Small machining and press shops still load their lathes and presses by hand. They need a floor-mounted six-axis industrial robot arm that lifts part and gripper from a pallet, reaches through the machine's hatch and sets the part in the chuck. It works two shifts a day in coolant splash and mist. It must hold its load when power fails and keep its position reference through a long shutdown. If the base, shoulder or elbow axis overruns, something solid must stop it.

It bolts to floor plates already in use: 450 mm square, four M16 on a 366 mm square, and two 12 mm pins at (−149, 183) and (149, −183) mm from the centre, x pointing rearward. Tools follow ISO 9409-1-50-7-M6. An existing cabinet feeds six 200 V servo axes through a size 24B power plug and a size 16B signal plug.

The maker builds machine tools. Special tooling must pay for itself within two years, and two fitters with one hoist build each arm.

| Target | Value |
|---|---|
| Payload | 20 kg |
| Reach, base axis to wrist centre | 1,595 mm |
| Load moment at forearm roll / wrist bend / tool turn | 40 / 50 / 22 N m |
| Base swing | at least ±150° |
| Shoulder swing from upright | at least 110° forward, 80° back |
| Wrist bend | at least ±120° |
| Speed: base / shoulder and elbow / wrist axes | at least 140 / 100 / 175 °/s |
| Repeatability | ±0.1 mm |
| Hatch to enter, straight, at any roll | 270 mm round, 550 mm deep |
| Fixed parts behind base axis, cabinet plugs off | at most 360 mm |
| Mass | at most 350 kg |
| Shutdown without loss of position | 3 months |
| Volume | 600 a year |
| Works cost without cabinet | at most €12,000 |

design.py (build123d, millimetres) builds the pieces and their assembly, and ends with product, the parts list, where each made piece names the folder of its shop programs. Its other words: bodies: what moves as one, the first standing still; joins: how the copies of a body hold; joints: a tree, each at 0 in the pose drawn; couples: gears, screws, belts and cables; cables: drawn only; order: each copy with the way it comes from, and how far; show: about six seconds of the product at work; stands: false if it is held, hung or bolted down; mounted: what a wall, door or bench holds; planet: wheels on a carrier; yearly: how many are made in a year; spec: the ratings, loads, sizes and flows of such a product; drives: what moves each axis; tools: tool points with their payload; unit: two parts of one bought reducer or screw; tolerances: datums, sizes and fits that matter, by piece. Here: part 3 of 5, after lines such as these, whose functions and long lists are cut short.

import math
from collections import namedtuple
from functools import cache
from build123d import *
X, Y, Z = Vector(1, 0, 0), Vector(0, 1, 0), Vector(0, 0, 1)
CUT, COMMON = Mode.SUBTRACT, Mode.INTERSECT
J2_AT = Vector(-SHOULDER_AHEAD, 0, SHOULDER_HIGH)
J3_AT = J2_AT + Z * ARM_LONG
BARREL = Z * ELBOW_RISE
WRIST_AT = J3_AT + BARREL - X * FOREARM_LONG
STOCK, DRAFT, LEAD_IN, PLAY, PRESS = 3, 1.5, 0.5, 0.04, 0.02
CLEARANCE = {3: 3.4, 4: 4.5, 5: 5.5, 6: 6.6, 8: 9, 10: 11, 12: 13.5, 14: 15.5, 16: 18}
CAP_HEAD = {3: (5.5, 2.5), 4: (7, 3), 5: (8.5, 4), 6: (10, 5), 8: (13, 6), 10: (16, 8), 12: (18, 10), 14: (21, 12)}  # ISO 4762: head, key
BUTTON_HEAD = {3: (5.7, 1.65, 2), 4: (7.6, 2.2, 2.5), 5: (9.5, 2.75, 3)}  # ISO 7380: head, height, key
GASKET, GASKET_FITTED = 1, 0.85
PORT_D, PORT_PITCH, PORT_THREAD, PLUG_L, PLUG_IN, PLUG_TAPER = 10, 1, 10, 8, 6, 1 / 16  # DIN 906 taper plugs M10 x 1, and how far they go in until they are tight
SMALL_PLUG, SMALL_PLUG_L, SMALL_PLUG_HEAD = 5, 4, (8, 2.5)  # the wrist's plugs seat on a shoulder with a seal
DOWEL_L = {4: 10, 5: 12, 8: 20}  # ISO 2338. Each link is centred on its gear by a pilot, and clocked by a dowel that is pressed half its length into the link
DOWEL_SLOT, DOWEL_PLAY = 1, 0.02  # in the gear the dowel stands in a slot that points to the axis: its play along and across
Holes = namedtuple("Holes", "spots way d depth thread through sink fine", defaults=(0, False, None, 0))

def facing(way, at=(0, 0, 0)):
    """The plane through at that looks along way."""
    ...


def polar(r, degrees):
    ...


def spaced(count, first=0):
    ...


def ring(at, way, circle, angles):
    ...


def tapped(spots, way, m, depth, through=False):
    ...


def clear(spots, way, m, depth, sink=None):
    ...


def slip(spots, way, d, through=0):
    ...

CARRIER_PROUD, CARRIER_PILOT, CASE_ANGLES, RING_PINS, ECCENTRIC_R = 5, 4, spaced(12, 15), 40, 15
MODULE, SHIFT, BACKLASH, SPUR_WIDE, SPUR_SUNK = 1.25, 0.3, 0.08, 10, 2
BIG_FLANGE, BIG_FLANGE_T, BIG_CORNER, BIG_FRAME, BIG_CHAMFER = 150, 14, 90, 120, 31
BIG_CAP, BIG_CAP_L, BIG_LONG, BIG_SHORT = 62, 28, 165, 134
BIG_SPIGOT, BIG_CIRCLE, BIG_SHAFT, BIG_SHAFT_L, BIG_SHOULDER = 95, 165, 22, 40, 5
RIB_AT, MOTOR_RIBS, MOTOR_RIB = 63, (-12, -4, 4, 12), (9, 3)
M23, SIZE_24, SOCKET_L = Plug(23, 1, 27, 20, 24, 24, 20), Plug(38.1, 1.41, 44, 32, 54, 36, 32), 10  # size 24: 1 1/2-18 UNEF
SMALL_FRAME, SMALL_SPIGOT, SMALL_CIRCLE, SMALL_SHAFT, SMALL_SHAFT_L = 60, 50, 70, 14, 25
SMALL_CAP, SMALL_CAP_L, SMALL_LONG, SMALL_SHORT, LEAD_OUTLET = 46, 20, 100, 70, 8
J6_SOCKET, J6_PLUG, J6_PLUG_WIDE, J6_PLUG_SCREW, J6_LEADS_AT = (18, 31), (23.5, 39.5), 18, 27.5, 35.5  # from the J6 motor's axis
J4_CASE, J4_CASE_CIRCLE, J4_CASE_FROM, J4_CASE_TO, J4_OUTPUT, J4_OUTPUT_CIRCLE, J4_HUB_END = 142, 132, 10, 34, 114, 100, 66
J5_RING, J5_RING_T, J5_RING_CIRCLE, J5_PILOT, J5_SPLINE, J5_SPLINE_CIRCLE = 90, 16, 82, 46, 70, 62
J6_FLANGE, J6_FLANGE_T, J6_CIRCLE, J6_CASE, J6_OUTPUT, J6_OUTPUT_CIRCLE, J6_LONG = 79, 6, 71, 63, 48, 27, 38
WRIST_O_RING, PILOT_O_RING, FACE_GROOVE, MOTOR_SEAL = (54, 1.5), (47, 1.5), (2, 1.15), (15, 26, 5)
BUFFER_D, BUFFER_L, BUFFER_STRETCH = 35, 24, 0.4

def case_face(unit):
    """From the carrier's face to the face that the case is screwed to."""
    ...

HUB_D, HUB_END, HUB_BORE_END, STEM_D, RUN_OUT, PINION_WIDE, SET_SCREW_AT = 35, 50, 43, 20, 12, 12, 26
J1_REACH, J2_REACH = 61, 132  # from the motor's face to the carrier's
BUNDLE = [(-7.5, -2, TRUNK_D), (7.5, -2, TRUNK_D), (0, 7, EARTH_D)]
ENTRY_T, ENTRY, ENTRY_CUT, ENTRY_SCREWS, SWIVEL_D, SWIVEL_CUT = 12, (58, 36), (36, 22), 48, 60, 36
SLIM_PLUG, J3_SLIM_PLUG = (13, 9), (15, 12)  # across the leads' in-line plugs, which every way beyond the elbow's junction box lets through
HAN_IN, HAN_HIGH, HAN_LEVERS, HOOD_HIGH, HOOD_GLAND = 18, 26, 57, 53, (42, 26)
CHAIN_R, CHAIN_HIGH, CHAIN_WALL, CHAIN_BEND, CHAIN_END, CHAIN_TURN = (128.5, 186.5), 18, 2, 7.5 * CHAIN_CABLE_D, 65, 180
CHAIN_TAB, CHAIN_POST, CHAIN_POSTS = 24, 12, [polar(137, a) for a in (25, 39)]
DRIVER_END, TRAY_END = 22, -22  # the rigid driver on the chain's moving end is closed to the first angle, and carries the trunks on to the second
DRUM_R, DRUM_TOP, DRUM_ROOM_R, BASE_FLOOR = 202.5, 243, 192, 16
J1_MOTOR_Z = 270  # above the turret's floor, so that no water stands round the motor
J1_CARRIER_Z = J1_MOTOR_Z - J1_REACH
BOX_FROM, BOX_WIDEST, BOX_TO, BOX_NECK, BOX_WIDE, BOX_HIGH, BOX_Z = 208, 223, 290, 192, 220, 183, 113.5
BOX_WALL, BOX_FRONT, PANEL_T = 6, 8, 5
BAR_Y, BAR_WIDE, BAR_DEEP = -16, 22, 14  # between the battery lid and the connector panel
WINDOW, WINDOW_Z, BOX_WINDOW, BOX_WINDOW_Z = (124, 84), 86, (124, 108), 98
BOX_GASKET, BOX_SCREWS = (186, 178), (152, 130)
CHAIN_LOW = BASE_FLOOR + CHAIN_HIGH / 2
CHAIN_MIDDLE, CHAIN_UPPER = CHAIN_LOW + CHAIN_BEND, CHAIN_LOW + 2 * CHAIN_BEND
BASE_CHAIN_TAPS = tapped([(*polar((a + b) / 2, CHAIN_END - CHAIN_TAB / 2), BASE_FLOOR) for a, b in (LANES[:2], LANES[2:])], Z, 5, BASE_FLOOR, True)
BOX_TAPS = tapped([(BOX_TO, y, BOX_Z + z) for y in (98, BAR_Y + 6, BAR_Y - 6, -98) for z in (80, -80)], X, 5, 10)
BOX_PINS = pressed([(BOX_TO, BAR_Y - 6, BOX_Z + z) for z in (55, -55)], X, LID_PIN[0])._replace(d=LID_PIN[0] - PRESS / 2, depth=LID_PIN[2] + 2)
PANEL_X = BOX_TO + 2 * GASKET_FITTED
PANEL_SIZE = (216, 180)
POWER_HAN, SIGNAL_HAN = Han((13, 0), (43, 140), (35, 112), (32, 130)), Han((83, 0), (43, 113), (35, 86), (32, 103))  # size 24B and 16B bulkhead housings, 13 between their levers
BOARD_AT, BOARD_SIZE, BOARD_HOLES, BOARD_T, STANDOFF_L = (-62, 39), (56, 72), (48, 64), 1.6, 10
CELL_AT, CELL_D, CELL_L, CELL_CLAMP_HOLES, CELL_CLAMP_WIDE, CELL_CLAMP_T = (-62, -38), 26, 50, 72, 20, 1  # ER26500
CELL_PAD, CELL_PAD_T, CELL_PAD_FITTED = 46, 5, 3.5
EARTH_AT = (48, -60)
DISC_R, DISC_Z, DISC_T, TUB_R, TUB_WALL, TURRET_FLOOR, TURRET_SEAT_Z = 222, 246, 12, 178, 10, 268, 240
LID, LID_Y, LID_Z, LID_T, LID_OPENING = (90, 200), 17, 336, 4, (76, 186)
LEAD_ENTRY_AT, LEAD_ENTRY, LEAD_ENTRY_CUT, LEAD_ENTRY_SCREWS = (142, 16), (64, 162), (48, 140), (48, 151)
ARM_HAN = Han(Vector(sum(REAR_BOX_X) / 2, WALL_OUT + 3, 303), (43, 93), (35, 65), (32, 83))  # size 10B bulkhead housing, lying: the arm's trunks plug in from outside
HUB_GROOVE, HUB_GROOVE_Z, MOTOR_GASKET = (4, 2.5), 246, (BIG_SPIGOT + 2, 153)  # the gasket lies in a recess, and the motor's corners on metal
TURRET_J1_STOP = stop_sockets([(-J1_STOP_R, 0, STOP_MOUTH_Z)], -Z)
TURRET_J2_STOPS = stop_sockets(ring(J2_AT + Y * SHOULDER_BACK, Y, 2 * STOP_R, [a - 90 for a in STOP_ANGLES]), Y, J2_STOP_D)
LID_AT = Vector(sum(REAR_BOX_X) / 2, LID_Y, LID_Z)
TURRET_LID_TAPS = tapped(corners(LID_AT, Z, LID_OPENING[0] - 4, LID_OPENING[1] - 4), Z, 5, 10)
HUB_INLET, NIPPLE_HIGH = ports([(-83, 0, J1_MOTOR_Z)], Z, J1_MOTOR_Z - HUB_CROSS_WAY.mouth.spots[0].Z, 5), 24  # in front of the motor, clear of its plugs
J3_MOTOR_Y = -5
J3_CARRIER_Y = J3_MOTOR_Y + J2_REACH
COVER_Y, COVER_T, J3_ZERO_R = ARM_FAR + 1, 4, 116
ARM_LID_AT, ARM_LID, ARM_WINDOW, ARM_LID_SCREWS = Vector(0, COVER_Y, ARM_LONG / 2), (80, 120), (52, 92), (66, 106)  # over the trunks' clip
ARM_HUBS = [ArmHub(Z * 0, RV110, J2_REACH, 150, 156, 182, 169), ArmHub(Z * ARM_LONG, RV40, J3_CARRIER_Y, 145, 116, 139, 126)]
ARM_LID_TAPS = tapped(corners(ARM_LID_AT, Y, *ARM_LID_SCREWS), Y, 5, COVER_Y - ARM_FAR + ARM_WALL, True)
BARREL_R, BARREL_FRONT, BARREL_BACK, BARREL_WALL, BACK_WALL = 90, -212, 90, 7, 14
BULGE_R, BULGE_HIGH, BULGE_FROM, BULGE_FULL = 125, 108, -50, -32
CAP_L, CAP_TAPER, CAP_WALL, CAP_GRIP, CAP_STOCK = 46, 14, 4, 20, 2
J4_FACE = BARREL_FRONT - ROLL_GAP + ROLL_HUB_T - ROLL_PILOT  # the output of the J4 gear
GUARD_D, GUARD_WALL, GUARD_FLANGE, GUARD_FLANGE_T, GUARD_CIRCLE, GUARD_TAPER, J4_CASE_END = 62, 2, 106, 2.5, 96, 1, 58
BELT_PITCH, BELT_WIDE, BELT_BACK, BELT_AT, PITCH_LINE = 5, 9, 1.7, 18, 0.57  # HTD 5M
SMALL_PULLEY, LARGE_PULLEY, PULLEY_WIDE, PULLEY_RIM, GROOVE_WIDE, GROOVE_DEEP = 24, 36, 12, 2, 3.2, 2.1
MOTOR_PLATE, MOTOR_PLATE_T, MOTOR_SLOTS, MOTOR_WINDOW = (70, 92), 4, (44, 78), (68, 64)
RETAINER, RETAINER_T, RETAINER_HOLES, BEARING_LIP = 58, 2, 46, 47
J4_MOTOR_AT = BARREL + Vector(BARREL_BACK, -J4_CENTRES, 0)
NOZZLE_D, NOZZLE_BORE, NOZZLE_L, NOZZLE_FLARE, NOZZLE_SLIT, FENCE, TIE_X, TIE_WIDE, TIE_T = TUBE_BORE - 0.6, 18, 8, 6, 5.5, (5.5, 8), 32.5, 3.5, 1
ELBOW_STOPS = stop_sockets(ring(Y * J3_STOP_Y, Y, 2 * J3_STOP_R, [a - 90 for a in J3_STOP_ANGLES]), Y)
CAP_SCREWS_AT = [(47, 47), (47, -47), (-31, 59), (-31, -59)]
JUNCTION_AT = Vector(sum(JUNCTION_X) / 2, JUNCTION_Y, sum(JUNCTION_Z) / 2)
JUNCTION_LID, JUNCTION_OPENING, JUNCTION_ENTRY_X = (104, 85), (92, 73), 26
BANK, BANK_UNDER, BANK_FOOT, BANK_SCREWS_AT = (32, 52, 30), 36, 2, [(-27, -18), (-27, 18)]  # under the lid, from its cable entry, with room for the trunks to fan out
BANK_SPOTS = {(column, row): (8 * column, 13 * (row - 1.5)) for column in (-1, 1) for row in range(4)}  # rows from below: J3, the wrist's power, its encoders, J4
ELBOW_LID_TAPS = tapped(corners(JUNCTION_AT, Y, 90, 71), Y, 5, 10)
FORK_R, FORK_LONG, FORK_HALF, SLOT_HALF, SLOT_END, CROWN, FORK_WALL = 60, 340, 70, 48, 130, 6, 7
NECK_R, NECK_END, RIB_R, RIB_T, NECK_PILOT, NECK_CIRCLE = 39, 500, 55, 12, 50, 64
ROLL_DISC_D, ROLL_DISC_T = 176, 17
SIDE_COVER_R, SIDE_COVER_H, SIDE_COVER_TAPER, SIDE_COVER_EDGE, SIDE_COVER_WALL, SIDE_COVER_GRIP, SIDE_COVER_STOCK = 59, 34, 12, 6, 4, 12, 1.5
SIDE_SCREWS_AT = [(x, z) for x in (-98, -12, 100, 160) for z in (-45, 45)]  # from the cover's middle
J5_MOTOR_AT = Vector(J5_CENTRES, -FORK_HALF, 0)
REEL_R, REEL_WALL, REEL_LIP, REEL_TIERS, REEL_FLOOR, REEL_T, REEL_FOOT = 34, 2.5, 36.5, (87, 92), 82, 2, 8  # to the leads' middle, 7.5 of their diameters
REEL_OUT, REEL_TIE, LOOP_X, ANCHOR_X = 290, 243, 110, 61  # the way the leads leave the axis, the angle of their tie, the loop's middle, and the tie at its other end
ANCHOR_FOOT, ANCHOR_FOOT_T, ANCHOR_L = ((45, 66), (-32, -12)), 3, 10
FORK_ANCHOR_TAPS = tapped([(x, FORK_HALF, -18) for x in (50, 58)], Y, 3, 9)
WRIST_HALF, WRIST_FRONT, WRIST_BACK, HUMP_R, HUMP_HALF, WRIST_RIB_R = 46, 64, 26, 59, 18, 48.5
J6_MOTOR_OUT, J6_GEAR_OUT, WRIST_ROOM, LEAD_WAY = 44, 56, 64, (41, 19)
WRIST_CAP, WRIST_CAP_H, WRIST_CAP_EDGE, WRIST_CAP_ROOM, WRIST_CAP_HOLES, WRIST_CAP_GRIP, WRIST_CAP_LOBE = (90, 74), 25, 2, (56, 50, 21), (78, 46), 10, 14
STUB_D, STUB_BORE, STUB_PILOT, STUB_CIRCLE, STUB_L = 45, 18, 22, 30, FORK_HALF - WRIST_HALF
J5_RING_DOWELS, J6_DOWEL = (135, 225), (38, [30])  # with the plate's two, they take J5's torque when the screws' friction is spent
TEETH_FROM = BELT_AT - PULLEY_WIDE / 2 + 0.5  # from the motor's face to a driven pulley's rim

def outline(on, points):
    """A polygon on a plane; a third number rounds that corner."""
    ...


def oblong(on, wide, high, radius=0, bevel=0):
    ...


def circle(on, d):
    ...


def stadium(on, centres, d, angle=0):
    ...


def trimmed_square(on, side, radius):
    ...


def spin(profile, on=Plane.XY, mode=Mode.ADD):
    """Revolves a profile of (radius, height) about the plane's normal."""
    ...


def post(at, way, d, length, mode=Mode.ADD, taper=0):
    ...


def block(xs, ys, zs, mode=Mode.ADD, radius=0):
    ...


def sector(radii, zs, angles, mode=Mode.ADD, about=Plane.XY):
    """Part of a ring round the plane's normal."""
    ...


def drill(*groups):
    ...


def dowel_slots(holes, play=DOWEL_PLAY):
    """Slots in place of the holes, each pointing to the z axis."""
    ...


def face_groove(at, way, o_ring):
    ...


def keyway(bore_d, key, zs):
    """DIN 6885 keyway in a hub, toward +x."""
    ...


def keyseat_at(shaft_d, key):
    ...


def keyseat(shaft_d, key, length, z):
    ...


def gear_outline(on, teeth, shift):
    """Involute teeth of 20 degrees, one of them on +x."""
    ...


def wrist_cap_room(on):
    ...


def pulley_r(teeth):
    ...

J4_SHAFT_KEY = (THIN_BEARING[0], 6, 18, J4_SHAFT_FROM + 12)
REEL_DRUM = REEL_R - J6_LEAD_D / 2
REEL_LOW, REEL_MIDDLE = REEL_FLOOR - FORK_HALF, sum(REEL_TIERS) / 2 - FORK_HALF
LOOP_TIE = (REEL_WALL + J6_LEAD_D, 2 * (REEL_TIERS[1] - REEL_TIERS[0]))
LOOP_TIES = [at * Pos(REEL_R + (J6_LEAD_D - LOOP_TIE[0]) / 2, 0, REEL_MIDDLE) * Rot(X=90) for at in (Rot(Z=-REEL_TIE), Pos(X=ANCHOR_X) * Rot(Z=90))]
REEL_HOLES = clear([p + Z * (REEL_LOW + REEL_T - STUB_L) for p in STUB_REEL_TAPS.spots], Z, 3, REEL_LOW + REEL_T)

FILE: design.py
def tie_slots(at):
    """Over and under the leads, and round the wall behind them."""
    wide, high = LOOP_TIE
    add(at * make_tie(wide, high, TIE_T + 0.3, TIE_WIDE + 0.5), mode=CUT)


def make_lead_reel():
    """Turns with the wrist. The J6 leads come up through its floor, pass the gap in its drum, and are tied there"""
    inner, low, high = REEL_DRUM - REEL_WALL, REEL_LOW + REEL_T, 2 * REEL_MIDDLE - REEL_LOW - REEL_T
    with BuildPart() as part:
        spin([(inner, low), (REEL_DRUM, low), (REEL_DRUM, high), (REEL_LIP, high + 1.5), (REEL_LIP, high + 3), (inner, high + 3)])
        sector((inner - 1, REEL_LIP + 1), (low, high + 4), (-REEL_OUT - 10, -REEL_TIE - 8), CUT)
        spin([(STUB_BORE / 2 + 2, REEL_LOW), (REEL_LIP, REEL_LOW), (REEL_LIP, low), (STUB_BORE / 2 + 3, low)])
        for p in REEL_HOLES.spots:
            post(p - Z * REEL_T, -Z, REEL_FOOT, REEL_LOW)
        tie_slots(LOOP_TIES[0])
        drill(REEL_HOLES)
    return part.part


def make_lead_anchor():
    """Holds the still end of the J6 leads' loop"""
    xs, zs = ANCHOR_FOOT
    with BuildPart() as part:
        block(xs, (-zs[1], -zs[0]), (0, ANCHOR_FOOT_T), radius=3)
        block((ANCHOR_X - ANCHOR_L / 2, ANCHOR_X + ANCHOR_L / 2), (REEL_DRUM - 7, REEL_DRUM), (0, 2 * REEL_MIDDLE - REEL_LOW + 1.5), radius=2)
        tie_slots(LOOP_TIES[1])
        drill(clear([(p.X, -p.Z, ANCHOR_FOOT_T) for p in FORK_ANCHOR_TAPS.spots], Z, 3, ANCHOR_FOOT_T))
    return part.part


GUARD_L = BARREL_BACK - BACK_WALL - 2 - (J4_FACE + J4_CASE_END)
GUARD_HOLES = clear(ring(Z * GUARD_FLANGE_T, Z, GUARD_CIRCLE, spaced(3, 60)), Z, 4, GUARD_FLANGE_T)


def guard_room():
    with BuildPart() as part:
        post(Z * 0, Z, GUARD_D - 2 * GUARD_WALL, GUARD_L, taper=GUARD_TAPER)
    return part.part


def make_shaft_guard():
    """Stands still on the back of the J4 gear, and keeps all leads off the fast shaft"""
    r = lambda z: GUARD_D / 2 - z * math.tan(math.radians(GUARD_TAPER))
    with BuildPart() as part:
        spin([(0, 0), (GUARD_FLANGE / 2, 0), (GUARD_FLANGE / 2, GUARD_FLANGE_T), (r(GUARD_FLANGE_T), GUARD_FLANGE_T, 1.5), (r(GUARD_L), GUARD_L), (0, GUARD_L)])
        add(guard_room(), mode=CUT)
        drill(GUARD_HOLES)
    return part.part


def flat(spots, d):
    return [(p[0], p[1], d) for p in spots]


def four(across, along, at=(0, 0)):
    return [(at[0] + u * across / 2, at[1] + v * along / 2) for u, v in ((1, 1), (-1, 1), (-1, -1), (1, -1))]


def pierce(holes, thickness):
    for x, y, d in holes:
        post((x, y, 0), Z, d, thickness, CUT)


def sheet_taps(spots, m, thickness):
    return tapped([(x, y, thickness) for x, y in spots], Z, m, thickness, True)


PANEL_SCREWS_AT = [(p.Y, p.Z - BOX_Z) for p in BOX_TAPS.spots]
LID_PINS_AT = [(p.Y, p.Z - BOX_Z) for p in BOX_PINS.spots]
PANEL_HAN_TAPS = sheet_taps([p for han in (POWER_HAN, SIGNAL_HAN) for p in four(*han.holes, han.at)], 4, PANEL_T)
LID_CLAMP_TAPS = sheet_taps([(CELL_AT[0], CELL_AT[1] + s * CELL_CLAMP_HOLES / 2) for s in (-1, 1)], 4, PANEL_T)
PANEL_EARTH_TAP = sheet_taps([EARTH_AT], 5, PANEL_T)
LID_STANDOFFS = Holes([Vector(x, y, PANEL_T) for x, y in four(*BOARD_HOLES, BOARD_AT)], Z, 4.2, PANEL_T, 0, True)
ENTRY_SCREWS_AT = [(s * ENTRY_SCREWS / 2, 0) for s in (-1, 1)]
HUB_COVER_TAPS = sheet_taps(ENTRY_SCREWS_AT, 4, COVER_T)
JUNCTION_ENTRY_TAPS = sheet_taps([(JUNCTION_ENTRY_X, along) for along, _ in ENTRY_SCREWS_AT], 4, COVER_T)
JUNCTION_BANK_TAPS = sheet_taps([(JUNCTION_ENTRY_X + x, y) for x, y in BANK_SCREWS_AT], 4, COVER_T)
LID_ENTRY_AT = (LEAD_ENTRY_AT[0] - LID_AT.X, LEAD_ENTRY_AT[1] - LID_Y)
LID_ENTRY_TAPS = sheet_taps(four(*LEAD_ENTRY_SCREWS, LID_ENTRY_AT), 4, LID_T)
MOTOR_SCREWS_AT = [polar(SMALL_CIRCLE / 2, a) for a in spaced(4, 45)]


def box_plate(side):
    """The plate on one side of the box's bar, with its four screw holes."""
    inner, outer = BAR_Y + side * 0.5, side * PANEL_SIZE[0] / 2
    extrude(oblong(facing(Z, X * (inner + outer) / 2), abs(outer - inner), PANEL_SIZE[1], 4), PANEL_T)
    pierce(flat([p for p in PANEL_SCREWS_AT if side * (p[0] - BAR_Y) > 0], CLEARANCE[5]), PANEL_T)


def make_connector_panel():
    with BuildPart() as part:
        box_plate(1)
        for han in (POWER_HAN, SIGNAL_HAN):
            extrude(oblong(facing(Z, han.at), *han.cut, 2), PANEL_T, mode=CUT)
        drill(PANEL_HAN_TAPS, PANEL_EARTH_TAP)
    return part.part


def make_battery_lid():
    """Comes off with cells and board, while the cabinet's cables stay plugged in"""
    with BuildPart() as part:
        box_plate(-1)
        pierce(flat(LID_PINS_AT, CLEARANCE[5]), PANEL_T)
        drill(LID_CLAMP_TAPS, LID_STANDOFFS)
    return part.part


def make_panel_gasket():
    with BuildPart() as part:
        extrude(oblong(Plane.XY, *PANEL_SIZE, 4), GASKET)
        extrude(oblong(Plane.XY, PANEL_SIZE[0] - 10, PANEL_SIZE[1] - 11, bevel=20), GASKET, mode=CUT)
        extrude(oblong(facing(Z, X * BAR_Y), BAR_WIDE + 2, PANEL_SIZE[1]), GASKET)
        pierce(flat(PANEL_SCREWS_AT + LID_PINS_AT, CLEARANCE[5]), GASKET)
    return part.part


def make_box_gasket():
    with BuildPart() as part:
        extrude(oblong(Plane.XY, *BOX_GASKET, 4), GASKET)
        extrude(oblong(facing(Z, Y * (BOX_WINDOW_Z - BOX_Z)), BOX_WINDOW[0] + 4, BOX_WINDOW[1] + 24, 8), GASKET, mode=CUT)
        pierce(flat(four(*BOX_SCREWS), CLEARANCE[8]), GASKET)
    return part.part


CLAMP_HALF, CLAMP_HIGH, CLAMP_END, CLAMP_STOP = CELL_D + 0.6, CELL_D + CELL_PAD_FITTED, CELL_CLAMP_HOLES / 2 + 6, CELL_L / 2 + 0.5


def make_cell_clamp():
    t, half, end, stop, tip = CELL_CLAMP_T, CLAMP_HALF, CLAMP_END, CLAMP_STOP, CLAMP_HIGH - CELL_D / 2
    both = lambda inner, outer: [*inner, *[(-p[0], *p[1:]) for p in reversed(inner)], *[(-p[0], *p[1:]) for p in reversed(outer)], *outer]
    with BuildPart() as part:
        extrude(outline(facing(-Y), both([(end, 0), (half, 0, 2 * t), (half, CLAMP_HIGH, t)], [(half + t, CLAMP_HIGH + t, 2 * t), (half + t, t, t), (end, t)])), CELL_CLAMP_WIDE / 2, both=True)
        extrude(outline(facing(X), both([(stop, tip), (stop, CLAMP_HIGH, t)], [(stop + t, CLAMP_HIGH + t, 2 * t), (stop + t, tip)])), CELL_CLAMP_WIDE / 2, both=True)
        pierce([(s * CELL_CLAMP_HOLES / 2, 0, CLEARANCE[4]) for s in (-1, 1)], t)
    return part.part


def make_battery_board():
    with BuildPart() as part:
        extrude(oblong(Plane.XY, *BOARD_SIZE), BOARD_T)
        pierce(flat(four(*BOARD_HOLES), 3.2), BOARD_T)
    return part.part


def lid_blank(size, radius, taps, thickness):
    """The outline and screw holes that a lid shares with its gasket."""
    centre = sum(taps.spots, Vector()) / len(taps.spots)
    extrude(oblong(Plane.XY, *size, radius), thickness)
    pierce(flat([tuple(facing(taps.way, centre).to_local_coords(p)) for p in taps.spots], CLEARANCE[taps.d]), thickness)


def make_turret_lid():
    with BuildPart() as part:
        lid_blank(LID, 5, TURRET_LID_TAPS, LID_T)
        extrude(oblong(facing(Z, LID_ENTRY_AT), *LEAD_ENTRY_CUT, 4), LID_T, mode=CUT)
        drill(LID_ENTRY_TAPS)
    return part.part


def make_turret_gasket():
    with BuildPart() as part:
        lid_blank(LID, 5, TURRET_LID_TAPS, GASKET)
        extrude(oblong(Plane.XY, *LID_OPENING, bevel=12), GASKET, mode=CUT)
    return part.part


def make_junction_lid():
    with BuildPart() as part:
        lid_blank(JUNCTION_LID, 3, ELBOW_LID_TAPS, COVER_T)
        extrude(oblong(facing(Z, X * JUNCTION_ENTRY_X), *ENTRY_CUT[::-1], 5), COVER_T, mode=CUT)
        drill(JUNCTION_ENTRY_TAPS, JUNCTION_BANK_TAPS)
    return part.part


def make_junction_gasket():
    with BuildPart() as part:
        lid_blank(JUNCTION_LID, 3, ELBOW_LID_TAPS, GASKET)
        extrude(oblong(Plane.XY, *JUNCTION_OPENING, bevel=12), GASKET, mode=CUT)
    return part.part


def make_arm_lid():
    with BuildPart() as part:
        lid_blank(ARM_LID, 7, ARM_LID_TAPS, COVER_T)
    return part.part


def make_arm_gasket():
    with BuildPart() as part:
        lid_blank(ARM_LID, 7, ARM_LID_TAPS, GASKET)
        extrude(oblong(Plane.XY, *ARM_WINDOW, 10), GASKET, mode=CUT)
    return part.part


def hub_ring(hub, bore_d, thickness, *taps):
    with BuildPart() as part:
        post(Z * 0, Z, hub.cover, thickness)
        pierce(flat([polar(hub.circle / 2, a) for a in spaced(4, 45)], CLEARANCE[5]) + [(0, 0, bore_d)], thickness)
        drill(*taps)
    return part.part


def make_shoulder_cover():
    return hub_ring(ARM_HUBS[0], SWIVEL_CUT, COVER_T, HUB_COVER_TAPS)


def make_elbow_cover():
    return hub_ring(ARM_HUBS[1], SWIVEL_CUT, COVER_T, HUB_COVER_TAPS)


def make_shoulder_gasket():
    return hub_ring(ARM_HUBS[0], ARM_HUBS[0].mouth, GASKET)


def make_elbow_gasket():
    return hub_ring(ARM_HUBS[1], ARM_HUBS[1].mouth, GASKET)


def cap_outline(inset):
    with BuildSketch() as sketch:
        Circle(BULGE_R - inset)
        Rectangle(BULGE_R, BULGE_HIGH - 2 * inset, align=(Align.MAX, Align.CENTER), mode=COMMON)
        Circle(BARREL_R - inset)
    return sketch.sketch


def make_cap_gasket():
    """A tongue reaches under each of the cap's bosses."""
    with BuildPart() as part:
        extrude(cap_outline(0), GASKET)
        extrude(cap_outline(CAP_WALL + 2), GASKET, mode=CUT)
        for at in CAP_SCREWS_AT:
            extrude(outline(Plane((*at, 0), x_dir=(*at, 0), z_dir=Z), [(-7, -7, 5), (20, -7), (20, 7), (-7, 7, 5)]), GASKET)
        pierce(flat(CAP_SCREWS_AT, CLEARANCE[5]), GASKET)
    return part.part


def make_motor_gasket():
    """Closes the J1 motor's joint, and the pockets of the hub's screws under it."""
    with BuildPart() as part:
        post(Z * 0, Z, MOTOR_GASKET[1], GASKET)
        pierce([(0, 0, MOTOR_GASKET[0])], GASKET)
    return part.part


def make_motor_plate():
    with BuildPart() as part:
        extrude(oblong(Plane.XY, *MOTOR_PLATE, 5), MOTOR_PLATE_T)
        pierce(flat(MOTOR_SCREWS_AT, CLEARANCE[4]) + [(0, 0, SMALL_SPIGOT + 0.4)], MOTOR_PLATE_T)
        for at in four(*MOTOR_SLOTS):
            extrude(stadium(facing(Z, at), 5, CLEARANCE[5]), MOTOR_PLATE_T, mode=CUT)  # belt tension
    return part.part


def make_bearing_retainer():
    with BuildPart() as part:
        extrude(oblong(Plane.XY, RETAINER, RETAINER, 6), RETAINER_T)
        pierce(flat(four(RETAINER_HOLES, RETAINER_HOLES), CLEARANCE[4]) + [(0, 0, BEARING_LIP + 1)], RETAINER_T)
    return part.part


def make_side_gasket():
    with BuildPart() as part:
        extrude(stadium(Plane.XY, FORK_LONG, 2 * SIDE_COVER_R), GASKET)
        extrude(stadium(Plane.XY, FORK_LONG, 2 * SIDE_COVER_R - 9), GASKET, mode=CUT)
        for x, y in SIDE_SCREWS_AT:
            extrude(outline(facing(Z, (x, y)).rotated((0, 0, 180 * (y < 0))), [(-6, -6, 4), (6, -6, 4), (6, 13), (-6, 13)]), GASKET)
        pierce(flat(SIDE_SCREWS_AT, CLEARANCE[4]), GASKET)
    return part.part


def make_wrist_gasket():
    with BuildPart() as part:
        extrude(oblong(Plane.XY, *WRIST_CAP, 3), GASKET)
        extrude(wrist_cap_room(Plane.XY), GASKET, dir=Z, mode=CUT)
        pierce(flat(four(*WRIST_CAP_HOLES), CLEARANCE[4]), GASKET)
    return part.part


# ================================================================ bought: cycloidal reducers, from the carrier's face
def crank_spots(unit):
    return [polar(unit.crank_r, a) for a in spaced(unit.cranks)]


def seal_groove_z(unit):
    return -case_face(unit) - 8


def carrier_taps(unit):
    return tapped(ring(Z * 0, Z, unit.bolt_circle, unit.bolt_angles), Z, unit.bolt_m, unit.bolt_m + 12)


def make_reducer_case(unit):
    r, spigot, seat, groove = unit.carrier / 2 + 0.05, unit.spigot / 2 - PLAY / 2, -case_face(unit), seal_groove_z(unit)
    top, end, discs = -CARRIER_PROUD, seat - unit.spigot_l, unit.crank_r + ECCENTRIC_R + 1
    with BuildPart() as part:
        spin([(r, top), (spigot, top), (spigot, seat + unit.flange_t), (unit.flange / 2, seat + unit.flange_t), (unit.flange / 2, seat), (spigot, seat),
              (spigot, groove + 2), (unit.spigot / 2 - 2.5, groove + 2), (unit.spigot / 2 - 2.5, groove - 2), (spigot, groove - 2), (spigot, end + 1), (spigot - 1, end),
              (r, end), (r, end + 12), (discs, end + 12), (discs, end + 26), (r, end + 26)])
        drill(clear(ring(Z * seat, -Z, unit.case_circle, CASE_ANGLES), -Z, unit.case_m, unit.flange_t))
        dowel_slots(slip(ring(Z * seat, -Z, unit.case_circle, [0]), -Z, 8, unit.flange_t))
    return part.part


def make_reducer_carrier(unit):
    r, end, low, discs = unit.carrier / 2 - PLAY / 2, -case_face(unit) - unit.spigot_l, -SPUR_SUNK - SPUR_WIDE - 2, unit.crank_r + ECCENTRIC_R + 0.9
    with BuildPart() as part:
        spin([(13, low), (20, low), (20, 0), (r - 4.3, 0), (r - 4.3, -1.55), (r - 1.6, -1.55), (r - 1.6, 0), (r, 0), (r, end + 26.1), (discs, end + 26.1), (discs, end + 11.9), (r, end + 11.9), (r, end), (13, end)])
        for at in crank_spots(unit):
            pocket = unit.crank_r - 6
            spin([(0, 0), (pocket, 0), (pocket, low), (8.05, low), (8.05, end + 28.1), (ECCENTRIC_R + 0.1, end + 28.1), (ECCENTRIC_R + 0.1, end + 9.9), (8.05, end + 9.9), (8.05, end), (0, end)], facing(Z, at), CUT)
        drill(carrier_taps(unit))
        dowel_slots(slip(ring(Z * 0, Z, *unit.dowel), Z, 8))
    return part.part


def make_reducer_crank(unit, teeth):
    with BuildPart() as part:
        extrude(gear_outline(facing(Z, -Z * (SPUR_SUNK + SPUR_WIDE)), teeth, -SHIFT), SPUR_WIDE)
        end = -case_face(unit) - unit.spigot_l
        spin([(0, -1), (8, -1), (8, end + 28), (ECCENTRIC_R, end + 28), (ECCENTRIC_R, end + 10), (8, end + 10), (8, end + 2), (0, end + 2)])
    return part.part


# ================================================================ bought: strain-wave gears, those of J4 and J5 from the output's face
J4_OUTPUT_TAPS = tapped(ring(Z * 0, Z, J4_OUTPUT_CIRCLE, spaced(8, 22.5)), Z, 6, 14)
J5_SPLINE_TAPS = tapped(ring(Z * STUB_L, Z, J5_SPLINE_CIRCLE, spaced(16)), Z, 3, 8)
J6_OUTPUT_TAPS = tapped(ring(Z * J6_LONG, Z, J6_OUTPUT_CIRCLE, spaced(6)), Z, 5, 8.5)
J4_GUARD_TAPS = tapped(ring(-Z * J4_CASE_END, -Z, GUARD_CIRCLE, spaced(3, 60)), -Z, 4, 6.5)


def make_j4_gear_case():
    r, roll = J4_CASE / 2 - PLAY / 2, J4_OUTPUT / 2 + 0.05
    with BuildPart() as part:
        spin([(roll, -J4_CASE_FROM), (r, -J4_CASE_FROM), (r, -J4_CASE_TO), (58, -J4_CASE_TO), (58, -J4_CASE_END), (27.05, -J4_CASE_END), (27.05, -50), (41.05, -50), (41.05, -26.1), (roll, -26.1), (roll, -21), (roll + 3, -18), (roll, -15)])
        drill(clear(ring(-Z * J4_CASE_FROM, Z, J4_CASE_CIRCLE, CASE_ANGLES), Z, 5, J4_CASE_TO - J4_CASE_FROM), J4_GUARD_TAPS)
        dowel_slots(slip(ring(-Z * J4_CASE_TO, -Z, J4_CASE_CIRCLE, [0]), -Z, 4))
    return part.part


def make_j4_gear_output():
    r = J4_OUTPUT / 2 - PLAY / 2
    with BuildPart() as part:
        spin([(16, 0), (r, 0), (r, -15), (r + 3, -18), (r, -21), (r, -26), (41, -26), (41, -48), (40, -48), (40, -17.9), (27.05, -17.9), (27.05, -7.9), (16, -7.9)])
        drill(J4_OUTPUT_TAPS)
        dowel_slots(slip(ring(Z * 0, Z, J4_OUTPUT_CIRCLE, [0]), Z, 5))
    return part.part


def make_j4_wave_generator():
    shaft, key = J4_SHAFT_KEY[:2]
    with BuildPart() as part:
        spin([(16, -8), (27, -8), (27, -34), (39.9, -34), (39.9, -48), (27, -48), (27, -J4_HUB_END), (shaft / 2, -J4_HUB_END), (shaft / 2, -40), (16, -40)])
        keyway(shaft, key, (-J4_HUB_END, -40))
    return part.part


def make_j5_gear_output():
    roll, pilot = J5_SPLINE / 2 + 0.05, J5_PILOT / 2 - PLAY / 2
    with BuildPart() as part:
        spin([(7, -1.9), (pilot - 0.3, -1.9), (pilot, -1.6), (pilot, 0), (J5_RING / 2, 0), (J5_RING / 2, J5_RING_T), (roll, J5_RING_T), (roll, 12), (roll + 2, 10), (roll, 8), (roll, 2.9), (25.9, 2.9), (25.9, 22), (25, 22), (25, 2), (7, 2)])
        drill(clear(ring(Z * J5_RING_T, Z, J5_RING_CIRCLE, spaced(12)), Z, 3, J5_RING_T))
        dowel_slots(slip(ring(Z * 0, Z, J5_RING_CIRCLE, J5_RING_DOWELS), -Z, 4), 2 * DOWEL_PLAY)  # two dowels beside a pilot need more play than one
        face_groove(Z * 0, -Z, PILOT_O_RING)
    return part.part


def make_j5_gear_spline():
    r = J5_SPLINE / 2 - PLAY / 2
    with BuildPart() as part:
        spin([(26, 3), (r, 3), (r, 8), (r + 2, 10), (r, 12), (r, STUB_L), (26, STUB_L)])
        drill(J5_SPLINE_TAPS)
        face_groove(Z * STUB_L, Z, WRIST_O_RING)
    return part.part


def make_j5_wave_generator():
    with BuildPart() as part:
        spin([(6, 6), (11, 6), (11, 12), (24.95, 12), (24.95, 21), (11, 21), (11, 22), (6, 22)])
        keyway(12, 4, (6, 22))
    return part.part

def make_j6_gear_case():
    r, pilot, roll = J6_CASE / 2 - PLAY / 2, SMALL_SPIGOT / 2 - PLAY / 2, J6_OUTPUT / 2 + 0.05
    with BuildPart() as part:
        spin([(21.55, -3), (pilot, -3), (pilot, 0), (J6_FLANGE / 2, 0), (J6_FLANGE / 2, J6_FLANGE_T), (r, J6_FLANGE_T), (r, J6_LONG - 2), (roll, J6_LONG - 2), (roll, 33), (roll + 2, 31), (roll, 29), (roll, 25.9), (21.55, 25.9)])
        drill(clear(ring(Z * J6_FLANGE_T, Z, J6_CIRCLE, spaced(6)), Z, 4, J6_FLANGE_T))
        face_groove(Z * 0, -Z, WRIST_O_RING)
    return part.part


def make_j6_gear_output():
    r = J6_OUTPUT / 2 - PLAY / 2
    with BuildPart() as part:
        spin([(0, 24), (20.7, 24), (20.7, 2), (21.5, 2), (21.5, 26), (r, 26), (r, 29), (r + 2, 31), (r, 33), (r, J6_LONG), (0, J6_LONG)])
        drill(J6_OUTPUT_TAPS)
        dowel_slots(slip(ring(Z * J6_LONG, Z, *J6_DOWEL), Z, 4))
    return part.part


def make_j6_wave_generator():
    with BuildPart() as part:
        spin([(SMALL_SHAFT / 2, -2), (12, -2), (12, 2), (20.65, 2), (20.65, 10), (12, 10), (12, 15), (SMALL_SHAFT / 2, 15)])
        keyway(SMALL_SHAFT, 5, (-2, 15))
    return part.part


# ================================================================ bought: servo motors, from the mounting face
# sockets: a large motor's power and encoder socket, each as (kind, beside the middle, behind the mounting face). The J4 and J5 motors have flying leads.
Motor = namedtuple("Motor", "long journal drum wall brake brake_l cap_l shaft shaft_l shoulder key socket sockets")
MOTOR_3000 = Motor(BIG_LONG, 28, 62, 16, 88, 28, BIG_CAP_L, BIG_SHAFT, BIG_SHAFT_L, BIG_SHOULDER, (6, 28, 23), 63, ((SIZE_24, 22, 123), (M23, -15, 123)))
MOTOR_3000_J2 = MOTOR_3000._replace(sockets=((SIZE_24, 15, 76), (M23, 15, 36)))
MOTOR_1500 = MOTOR_3000._replace(long=BIG_SHORT, sockets=((M23, -15, 84), (M23, 15, 84)))
MOTOR_400 = Motor(SMALL_LONG, 15, 28, 10, 48, 16, SMALL_CAP_L, SMALL_SHAFT, SMALL_SHAFT_L, 3, (5, 14, 17), 24, ())
MOTOR_200 = MOTOR_400._replace(long=SMALL_SHORT)
SMALL_MOTOR_TAPS = tapped(ring(Z * 0, Z, SMALL_CIRCLE, spaced(4, 45)), Z, 4, 9)
LEAD_OUTLETS = (-4.5, 4.5)
J6_PLUG_Z = -SMALL_SHORT - SMALL_CAP_L / 2  # the J6 motor's leads plug in from behind, and leave toward its flange
J6_SOCKET_TAP = tapped([(J6_PLUG_SCREW, 0, J6_PLUG_Z)], -Z, 3, 6)
J6_PLUG_HOLE = clear([J6_SOCKET_TAP.spots[0] - Z * SMALL_CAP_L / 2], -Z, 3, SMALL_CAP_L / 2, (6.5, 3))


def socket_spots(motor):
    """Where the power and the encoder plug seat on a large motor."""
    return [(plug, Vector(motor.socket, beside, -behind)) for plug, beside, behind in motor.sockets]


def motor_inside(motor):
    """Bearing bores, the stator's bore and the brake's room."""
    journal, drum, back = motor.journal / 2 + 0.05, motor.drum / 2 + 0.5, -motor.long + motor.brake_l
    spin([(0, 5), (journal, 5), (journal, -motor.wall), (drum, -motor.wall), (drum, back + motor.wall / 2), (journal, back + motor.wall / 2), (journal, back),
          (motor.brake / 2, back), (motor.brake / 2, 3 - motor.long), (journal, 3 - motor.long), (journal, -motor.long), (0, -motor.long)], mode=CUT)


def make_large_stator(motor):
    with BuildPart() as part:
        extrude(trimmed_square(facing(-Z), BIG_FLANGE, BIG_CORNER), BIG_FLANGE_T)
        post(Z * 0, Z, BIG_SPIGOT - PLAY, 4)
        extrude(oblong(facing(-Z), BIG_FRAME, BIG_FRAME, bevel=BIG_CHAMFER), motor.long)
        for a in spaced(4, 45):
            for side in MOTOR_RIBS:
                extrude(oblong(facing(-Z).rotated((0, 0, a)).shift_origin(Vector(*polar(RIB_AT, a)) + Vector(*polar(side, a + 90))), *MOTOR_RIB), motor.long)
        for plug, p in socket_spots(motor):
            spin([(0, -18), (plug.nut / 2, -18), (plug.nut / 2, 0), (plug.thread / 2, 0), (plug.thread / 2, SOCKET_L), (0, SOCKET_L)], facing(X, p))
        motor_inside(motor)
        drill(clear(ring(Z * 0, Z, BIG_CIRCLE, spaced(4, 45)), Z, 8, BIG_FLANGE_T))
    return part.part


def make_small_stator(motor):
    with BuildPart() as part:
        extrude(oblong(facing(-Z), SMALL_FRAME, SMALL_FRAME, 7), motor.long)
        post(Z * 0, Z, SMALL_SPIGOT - PLAY, 3)
        motor_inside(motor)
        drill(SMALL_MOTOR_TAPS)
        if motor is MOTOR_200:  # its face is the rear wall of the J6 grease room
            face_groove(Z * 0, Z, WRIST_O_RING)
            post(Z * motor.shoulder, -Z, *MOTOR_SEAL[1:], CUT)
    return part.part


def make_rotor(motor):
    shaft, journal, drum = motor.shaft / 2 - PLAY / 2, motor.journal / 2, motor.drum / 2
    back, disc, code = motor.brake_l - motor.long + motor.wall / 2 + 0.1, 6 - motor.long, -motor.long - 6
    with BuildPart() as part:
        spin([(0, motor.shaft_l), (shaft - LEAD_IN, motor.shaft_l), (shaft, motor.shaft_l - LEAD_IN), (shaft, motor.shoulder), (journal, motor.shoulder), (journal, -motor.wall - 0.1),
              (drum, -motor.wall - 0.1), (drum, back), (journal, back), (journal, disc + 3), (motor.brake / 2 - 6, disc + 3), (motor.brake / 2 - 6, disc), (journal, disc),
              (journal, -motor.long), (4, -motor.long), (4, code), (16, code), (16, code - 1), (0, code - 1)])
        keyseat(motor.shaft, *motor.key)
    return part.part


def make_brake(motor):
    """Coil, armature and end plate round the rotor's friction disc."""
    r, inner, low = motor.brake / 2, motor.journal / 2 + 2, -motor.long
    with BuildPart() as part:
        spin([(inner, low + 3), (r, low + 3), (r, low + motor.brake_l), (inner, low + motor.brake_l), (inner, low + 9.15), (r - 5, low + 9.15), (r - 5, low + 5.85), (inner, low + 5.85)])
    return part.part


def make_encoder(motor):
    end = facing(-Z, -Z * motor.long)
    with BuildPart() as part:
        if motor.shaft == BIG_SHAFT:
            extrude(oblong(end, BIG_CAP, BIG_CAP, bevel=11), motor.cap_l)
        else:
            extrude(circle(end, SMALL_CAP), motor.cap_l)
        if motor is MOTOR_400:
            for y in LEAD_OUTLETS:
                post((18, y, -motor.long - motor.cap_l / 2), X, LEAD_OUTLET, motor.socket - 18)
        if motor is MOTOR_200:
            block(J6_SOCKET, (-J6_PLUG_WIDE / 2, J6_PLUG_WIDE / 2), (J6_PLUG_Z, -motor.long), radius=2)
            drill(J6_SOCKET_TAP)
        extrude(circle(end, 35), 10, mode=CUT)
    return part.part


def make_j6_plug():
    with BuildPart() as part:
        block(J6_PLUG, (-J6_PLUG_WIDE / 2, J6_PLUG_WIDE / 2), (J6_PLUG_Z - SMALL_CAP_L / 2, J6_PLUG_Z), radius=2)
        for y in LEAD_OUTLETS:
            post((J6_LEADS_AT, y, J6_PLUG_Z), Z, 7, 7)
        drill(J6_PLUG_HOLE)
    return part.part


# ================================================================ bought: small parts
@cache
def cap_screw(m, length):
    head, key = CAP_HEAD[m]
    with BuildPart() as part:
        spin([(0, -length), (m / 2 - 0.3, -length), (m / 2, 0.3 - length), (m / 2, 0), (head / 2, 0), (head / 2, 0.9 * m), (head / 2 - 0.1 * m, m), (0, m)])
        extrude(hexagon(facing(-Z, Z * m), key), 0.55 * m, mode=CUT)
    return part.part


@cache
def button_screw(m, length):
    head, high, key = BUTTON_HEAD[m]
    with BuildPart() as part:
        spin([(0, -length), (m / 2, -length), (m / 2, 0), (head / 2, 0), (head / 2, 0.15 * high), (0.38 * head, 0.7 * high), (0.22 * head, high), (0, high)])
        extrude(hexagon(facing(-Z, Z * high), key), 0.7 * high, mode=CUT)
    return part.part


@cache
def set_screw(m, length):
    with BuildPart() as part:
        spin([(0, -length), (0.4 * m, -length), (m / 2, 0.1 * m - length), (m / 2, 0), (0, 0)])
        extrude(hexagon(facing(-Z), m / 2), 0.4 * min(m, length), mode=CUT)
    return part.part


@cache
def make_taper_plug():
    """DIN 906, from the port's mouth. The turns that are tight in the port are drawn plain"""
    r, proud = PORT_D / 2, PLUG_L - PLUG_IN
    with BuildPart() as part:
        spin([(0, -PLUG_IN), (r - 1, -PLUG_IN), (r, 1 - PLUG_IN), (r, 0), (r + proud * PLUG_TAPER / 2, proud), (0, proud)])
        extrude(hexagon(facing(-Z, Z * proud), r), PLUG_L / 2, mode=CUT)
    return part.part


@cache
def make_shouldered_plug():
    r, (head, high) = SMALL_PLUG / 2, SMALL_PLUG_HEAD
    with BuildPart() as part:
        spin([(0, -SMALL_PLUG_L), (r - 0.4, -SMALL_PLUG_L), (r, 0.4 - SMALL_PLUG_L), (r, 0), (head / 2, 0), (head / 2, high - 0.4), (head / 2 - 0.4, high), (0, high)])
        extrude(hexagon(facing(-Z, Z * high), r), high, mode=CUT)
    return part.part


def hexagon(on, flats):
    with BuildSketch(on) as sketch:
        RegularPolygon(flats / 2, 6, major_radius=False)
    return sketch.sketch


@cache
def make_key(shaft_d, key, length, z):
    with BuildPart() as part:
        extrude(stadium(facing(X, (keyseat_at(shaft_d, key), 0, z)), length - key, key, 90), key)
    return part.part


@cache
def make_ring(inner, outer, wide):
    """A bearing's ring, a standoff, a seal washer or a cable lug, as a plain ring"""
    with BuildPart() as part:
        spin([(inner / 2, 0), (outer / 2, 0), (outer / 2, wide), (inner / 2, wide)])
    return part.part


@cache
def make_o_ring(inner, cord):
    with BuildPart() as part:
        Torus((inner + cord) / 2, cord / 2)
    return part.part


@cache
def make_lip_seal(shaft, outer, wide):
    with BuildPart() as part:
        spin([(outer / 2, 0), (outer / 2, wide), (shaft / 2 + 0.5, wide), (shaft / 2 - 0.2, 2), (shaft / 2 + 1, 1), (shaft / 2 + 1.8, wide - 2), (outer / 2 - 1.5, wide - 2), (outer / 2 - 1.5, 0)])
    return part.part


def make_belt(centres, teeth):
    """Round a small pulley at the origin and another on +x; drawn without its teeth"""
    def loop(out):
        a, b = pulley_r(SMALL_PULLEY) + out, pulley_r(teeth) + out
        lean = 90 + math.degrees(math.asin((b - a) / centres))
        near, far = Vector(*polar(a, lean)), Vector(*polar(b, lean)) + X * centres
        with BuildSketch() as sketch:
            with BuildLine():
                ThreePointArc(near, (-a, 0), (near.X, -near.Y))
                ThreePointArc(far, (centres + b, 0), (far.X, -far.Y))
                Line(near, far)
                Line((near.X, -near.Y), (far.X, -far.Y))
            make_face()
        return sketch.sketch
    with BuildPart() as part:
        extrude(loop(BELT_BACK), BELT_WIDE / 2, both=True)
        extrude(loop(0), BELT_WIDE / 2, both=True, mode=CUT)
    return part.part


@cache
def make_dowel(d, length):
    with BuildPart() as part:
        spin([(0, 0), (0.4 * d, 0), (d / 2, 0.1 * d), (d / 2, length - 0.1 * d), (0.4 * d, length), (0, length)])
    return part.part


def make_buffer(seat, outer, long):
    inner = (seat - BUFFER_STRETCH) / 2
    with BuildPart() as part:
        spin([(inner, 0), (outer / 2, 0, 1.5), (outer / 2, long, 1.5), (inner, long)])
    return part.part


NIPPLE_THREAD = 8


def make_grease_nipple():
    """DIN 71412 head on a stem, which brings it out of the gap beside the J1 motor."""
    with BuildPart() as part:
        spin([(1, -NIPPLE_THREAD), (5, -NIPPLE_THREAD), (5, 0), (5.5, 0), (5.5, NIPPLE_HIGH), (2.4, NIPPLE_HIGH), (2.4, NIPPLE_HIGH + 3), (3.25, NIPPLE_HIGH + 5), (2, NIPPLE_HIGH + 8), (1, NIPPLE_HIGH + 8)])
        extrude(hexagon(facing(-Z, Z * NIPPLE_HIGH), 12), 6)
        post(Z * NIPPLE_HIGH, -Z, 2, 6, CUT)
    return part.part


GLAND_L, GLAND_THREAD, GRIP_PLAY = 22, 7, 0.2


def make_gland(m, cable, apart):
    with BuildPart() as part:
        spin([(0, -GLAND_THREAD), (m / 2, -GLAND_THREAD), (m / 2, 0), (m / 2 + 1, 0), (m / 2 + 1, GLAND_L, 4), (0, GLAND_L)])
        extrude(hexagon(Plane.XY, m + 4), 4)
        for s in (-1, 1):
            post((s * apart / 2, 0, -GLAND_THREAD), Z, cable + GRIP_PLAY, GLAND_L + GLAND_THREAD, CUT)
    return part.part


def make_entry(shape, ways, screws):
    """A split frame whose rubber inserts seal and grip each cable; drawn as one piece"""
    with BuildPart() as part:
        extrude(shape, ENTRY_T)
        chamfer(part.edges().group_by(Axis.Z)[-1], 1)
        pierce([(x, y, d + GRIP_PLAY) for x, y, d in ways] + flat(screws, CLEARANCE[4]), ENTRY_T)
    return part.part


def make_swivel_bush():
    """Its neck lines the hole in the hub's cover."""
    with BuildPart() as part:
        add(make_entry(circle(Plane.XY, SWIVEL_D), BUNDLE, ENTRY_SCREWS_AT))
        spin([(SWIVEL_CUT / 2 - 2.5, 0), (SWIVEL_CUT / 2 - 0.3, 0), (SWIVEL_CUT / 2 - 0.3, -COVER_T - 1, 0.8), (SWIVEL_CUT / 2 - 2.5, -COVER_T - 1, 0.8)])
    return part.part


def make_straight_plug(plug):
    thread, nut, shell = plug.thread / 2, plug.nut / 2, plug.shell / 2
    with BuildPart() as part:
        spin([(thread, 0), (nut, 0), (nut, 14), (shell, 17), (shell - 3, plug.long), (0, plug.long), (0, SOCKET_L), (thread, SOCKET_L)])
    return part.part


def make_angled_plug(plug):
    """The lead leaves along +y."""
    thread, nut, shell = plug.thread / 2, plug.nut / 2, plug.shell / 2
    with BuildPart() as part:
        spin([(thread, 0), (nut, 0), (nut, 13), (shell, 15), (shell, plug.high + shell - 1, 3), (0, plug.high + shell - 1), (0, SOCKET_L), (thread, SOCKET_L)])
        post(Z * plug.high, Y, 1.5 * shell, plug.side)
    return part.part


def make_han_connector(han):
    long = han.cut[1]
    with BuildPart() as part:
        extrude(oblong(Plane.XY, *han.flange, 4), 4)
        extrude(oblong(Plane.XY, 38, long + 4, 4), HAN_HIGH)
        extrude(oblong(facing(-Z), han.cut[0] - 1, long - 4, 2), HAN_IN)
        for s in (-1, 1):
            block((-HAN_LEVERS / 2, HAN_LEVERS / 2), sorted((s * (long / 2 - 18), s * (long / 2 + 4))), (12, HAN_HIGH), radius=2)  # lever
        extrude(oblong(facing(-Z, Z * HAN_HIGH), 32, long - 6, 2), 14, mode=CUT)
        pierce(flat(four(*han.holes), CLEARANCE[4]), 4)
    return part.part


def make_hood(han):
    """Lies along x, locked on its housing. The trunks end in its modules, behind a gland that grips them; drawn as one piece"""
    long, (gland, high) = han.cut[1], HOOD_GLAND
    with BuildPart() as part:
        extrude(oblong(Plane.XY, long + 8, han.flange[0], 4), HOOD_HIGH)
        extrude(oblong(facing(-Z), long - 6.2, 31.8, 2), 14)
        spin([(0, HOOD_HIGH), (gland / 2, HOOD_HIGH), (gland / 2, HOOD_HIGH + high, 3), (0, HOOD_HIGH + high)])
        for x, y, d in BUNDLE:
            post((x, y, HOOD_HIGH + high), -Z, d + GRIP_PLAY, high, CUT)
    return part.part


def make_footed_block(size, foot, screws, m):
    """A block of plugs or terminals, with a foot at each end of x; drawn as one block"""
    with BuildPart() as part:
        extrude(oblong(Plane.XY, *size[:2], 3), size[2])
        extrude(oblong(Plane.XY, screws + 2 * m + 2, 3 * m, 3), foot)
        pierce([(s * screws / 2, 0, CLEARANCE[m]) for s in (-1, 1)], foot)
    return part.part


def make_plug_bank():
    """Eight in-line plugs in a holder. It hangs on its bracket behind the junction lid's cable entry, and comes out with the lid; drawn as one piece"""
    wide, long, deep = BANK
    with BuildPart() as part:
        extrude(oblong(facing(-Z, -Z * (BANK_UNDER + deep / 3)), wide + 1, long + 1, 2), deep / 3)
        for (column, row), at in BANK_SPOTS.items():
            extrude(oblong(facing(Z, (at[0], -at[1], -BANK_UNDER - deep)), *(J3_SLIM_PLUG if (column, row) == (-1, 0) else SLIM_PLUG), 1), deep)
        block((-wide / 2 - 0.5 - BANK_FOOT, -wide / 2 - 0.5), (4 - long / 2, long / 2 - 4), (-BANK_UNDER - deep * 2 / 3, 0))
        block((BANK_SCREWS_AT[0][0] - 6, -wide / 2 - 0.5), (2 - long / 2, long / 2 - 2), (-BANK_FOOT, 0))
        drill(clear([(*at, 0) for at in BANK_SCREWS_AT], Z, 4, BANK_FOOT))
    return part.part


CHAIN_TOP = CHAIN_UPPER + CHAIN_HIGH / 2
CHAIN_PARTS_AT = CHAIN_TOP - CHAIN_HIGH - 0.5  # the bend is drawn with the lower run
CHAIN_POST_TAPS = tapped([(*at, DISC_Z) for at in CHAIN_POSTS], Z, 6, 16)


def chain_sector(start, end, zs, inset=0):
    return sector((CHAIN_R[0] + inset, CHAIN_R[1] - inset), zs, (start, end), Mode.PRIVATE)


@cache
def chain_shape(inset):
    """The circular energy chain, or with an inset the way through it. Its links are drawn as one duct"""
    half = CHAIN_HIGH / 2 - inset
    with BuildPart() as part:
        spin([(CHAIN_BEND - half, -CHAIN_R[1] - 1), (CHAIN_BEND + half, -CHAIN_R[1] - 1), (CHAIN_BEND + half, 0), (CHAIN_BEND - half, 0)], facing(X, Z * CHAIN_MIDDLE))
        add(chain_sector(CHAIN_TURN, CHAIN_TURN + 60, (0, DISC_Z), inset), mode=COMMON)
        for z, end in ((CHAIN_LOW, CHAIN_END), (CHAIN_UPPER, DRIVER_END)):
            add(chain_sector(end, CHAIN_TURN, (z - half, z + half), inset))
    return part.part


def make_chain_lower():
    """The run that lies on the base's floor, with the fixed end's plate and most of the bend."""
    with BuildPart() as part:
        add(chain_shape(0))
        add(chain_shape(CHAIN_WALL), mode=CUT)
        split(bisect_by=facing(-Z, Z * (CHAIN_PARTS_AT - 0.2)))
        add(chain_sector(CHAIN_END - CHAIN_TAB, CHAIN_END, (BASE_FLOOR, BASE_FLOOR + CHAIN_WALL)))
        drill(clear([p + Z * CHAIN_WALL for p in BASE_CHAIN_TAPS.spots], Z, 5, CHAIN_WALL))
    return part.part


def make_chain_upper():
    """The run that the turret leads round, with the driver on its end: a rigid duct on two posts, and a tray under the trunks."""
    with BuildPart() as part:
        add(chain_shape(0))
        add(chain_shape(CHAIN_WALL), mode=CUT)
        split(bisect_by=facing(Z, Z * CHAIN_PARTS_AT))
        add(chain_sector(TRAY_END, DRIVER_END, (CHAIN_TOP - CHAIN_HIGH, CHAIN_TOP - CHAIN_HIGH + CHAIN_WALL)))
        sector((CHAIN_R[1] - CHAIN_WALL, CHAIN_R[1]), (CHAIN_TOP - CHAIN_HIGH, CHAIN_TOP), (TRAY_END, DRIVER_END))
        for at in CHAIN_POSTS:
            post((*at, CHAIN_TOP), Z, CHAIN_POST, DISC_Z - CHAIN_TOP)
        drill(CHAIN_POST_TAPS)
    return part.part


def make_tie(wide, high, thick=TIE_T, broad=TIE_WIDE):
    """Round leads and the wall that they lie on."""
    with BuildPart() as part:
        extrude(oblong(Plane.XY, wide + 2 * thick, high + 2 * thick, TIE_T), broad / 2, both=True)
        extrude(oblong(Plane.XY, wide, high), broad / 2, both=True, mode=CUT)
    return part.part


CLIP_T = 1.5


def make_twin_clip(apart, cable, m):
    """Two loops on x, either side of the screw."""
    with BuildPart() as part:
        block((-apart / 2, apart / 2), (-m, m), (0, CLIP_T))
        for s in (-1, 1):
            spin([(cable / 2 + 0.5, -m), (cable / 2 + 1.9, -m), (cable / 2 + 1.9, m), (cable / 2 + 0.5, m)], facing(Y, (s * apart / 2, 0, cable / 2 + 2)))
        pierce([(0, 0, CLEARANCE[m])], CLIP_T)
    return part.part


@cache
def make_block(wide, high, long):
    with BuildPart() as part:
        extrude(oblong(Plane.XY, wide, high, 2), long)
    return part.part


def make_cell():
    with BuildPart() as part:
        spin([(0, -CELL_L / 2), (CELL_D / 2, -CELL_L / 2, 2.5), (CELL_D / 2, CELL_L / 2, 2.5), (0, CELL_L / 2)])
    return part.part


# ================================================================ places
def on(way, at=(0, 0, 0), turn=0):
    return facing(way, at).location * Rot(Z=turn)


def seated(holes, grip=0):
    """Where screws stand in tapped holes, with so much under their heads."""
    return [on(holes.way, p + holes.way * grip) for p in holes.spots]


def crank_places(unit, teeth):
    """Each spur gear, turned into mesh with the pinion."""
    pinion_z, spur_z = teeth
    return [Pos(*polar(unit.crank_r, a)) * Rot(Z=a + 180 + (180 + a * pinion_z) / spur_z) for a in spaced(unit.cranks)]


def o_ring_places(unit):
    return Pos(Z=seal_groove_z(unit)), Pos(Z=-0.55)


def face_ring_place(at, way):
    return on(way, at + way * (WRIST_O_RING[1] / 2 - FACE_GROOVE[1]))


def plug_places(at, motor, turn=0):
    return [at * on(X, p, turn) for _, p in socket_spots(motor)]


def dowel_places(holes):
    return seated(holes, -DOWEL_L[round(holes.d)] / 2)


ARM, ELBOW, FORE = Pos(J2_AT), Pos(J3_AT), Pos(WRIST_AT)
J1_GEAR, J1_MOTOR = on(Z, Z * J1_CARRIER_Z), on(-Z, Z * J1_MOTOR_Z)
J2_GEAR, J2_MOTOR = ARM * on(Y, Y * J2_REACH), ARM * on(Y)
J3_GEAR, J3_MOTOR = ELBOW * on(Y, Y * J3_CARRIER_Y), ELBOW * on(Y, Y * J3_MOTOR_Y)
J4_GEAR, J4_LINE, J4_MOTOR = ELBOW * on(-X, BARREL + X * J4_FACE), ELBOW * on(X, BARREL), ELBOW * on(X, J4_MOTOR_AT)
J5_GEAR, J5_LINE, J5_MOTOR = FORE * on(-Y, -Y * WRIST_HALF), FORE * on(-Y), FORE * on(-Y, J5_MOTOR_AT)
J6_GEAR, J6_MOTOR, STUB = FORE * on(-X, -X * J6_GEAR_OUT), FORE * on(-X, -X * J6_MOTOR_OUT), FORE * on(Y, Y * WRIST_HALF)
BOX, PANEL = Pos(X=GASKET_FITTED), on(X, (PANEL_X, 0, BOX_Z))
BOARD = PANEL * on(-Z, (*BOARD_AT, PANEL_T - STANDOFF_L))
DISC, TOOL = FORE * on(X, X * NECK_END), J6_GEAR * Pos(Z=J6_LONG)
ROLL_HUB, GUARD, J5_PLATE = DISC * Pos(Z=ROLL_DISC_T), J4_LINE * Pos(Z=J4_FACE + J4_CASE_END), J5_LINE * Pos(Z=FORK_HALF)
J4_ENCODER, J5_ENCODER = J4_MOTOR * Rot(Z=90), J5_MOTOR * Rot(Z=180)  # J4's leads leave upward, J5's toward the wrist
SEALED, SHUT = Pos(Z=GASKET_FITTED), GASKET_FITTED + COVER_T
HUB_FACES, ARM_WINDOW_FACE = [ARM * on(Y, hub.at + Y * COVER_Y) for hub in ARM_HUBS], ARM * on(Y, ARM_LID_AT)
TURRET_RIM, JUNCTION = Pos(LID_AT), ELBOW * on(Y, JUNCTION_AT)
SWIVELS = [face * Pos(Z=SHUT) * Rot(Z=turn) for face, turn in zip(HUB_FACES, (180, 0))]
TRUNK_ENTRY, ARM_SOCKET = JUNCTION * Pos(JUNCTION_ENTRY_X, 0, SHUT) * Rot(Z=90), on(Y, ARM_HAN.at, 180)
LEAD_ENTRY_PLACE, PLUG_BANK = Pos(*LEAD_ENTRY_AT, LID_Z + GASKET_FITTED + LID_T), JUNCTION * Pos(JUNCTION_ENTRY_X, 0, GASKET_FITTED)
MOTOR_PULLEY = on(-Z, Z * (TEETH_FROM + PULLEY_WIDE - 1))
J5_PULLEY = J5_LINE * Pos(Z=FORK_HALF + TEETH_FROM)
PULLEY_SCREW = on(X, (keyseat_at(SMALL_SHAFT, 5) + 5 + 6, 0, PULLEY_WIDE / 2))
PINION_SCREW = on(Y, (0, BIG_SHAFT / 2 - PLAY / 2 + 6, SET_SCREW_AT))
LIP_SEAL = on(-Z, Z * 13)
STOPS, J2_STOPS = [*seated(TURRET_J1_STOP), *[ELBOW * at for at in seated(ELBOW_STOPS)]], seated(TURRET_J2_STOPS)
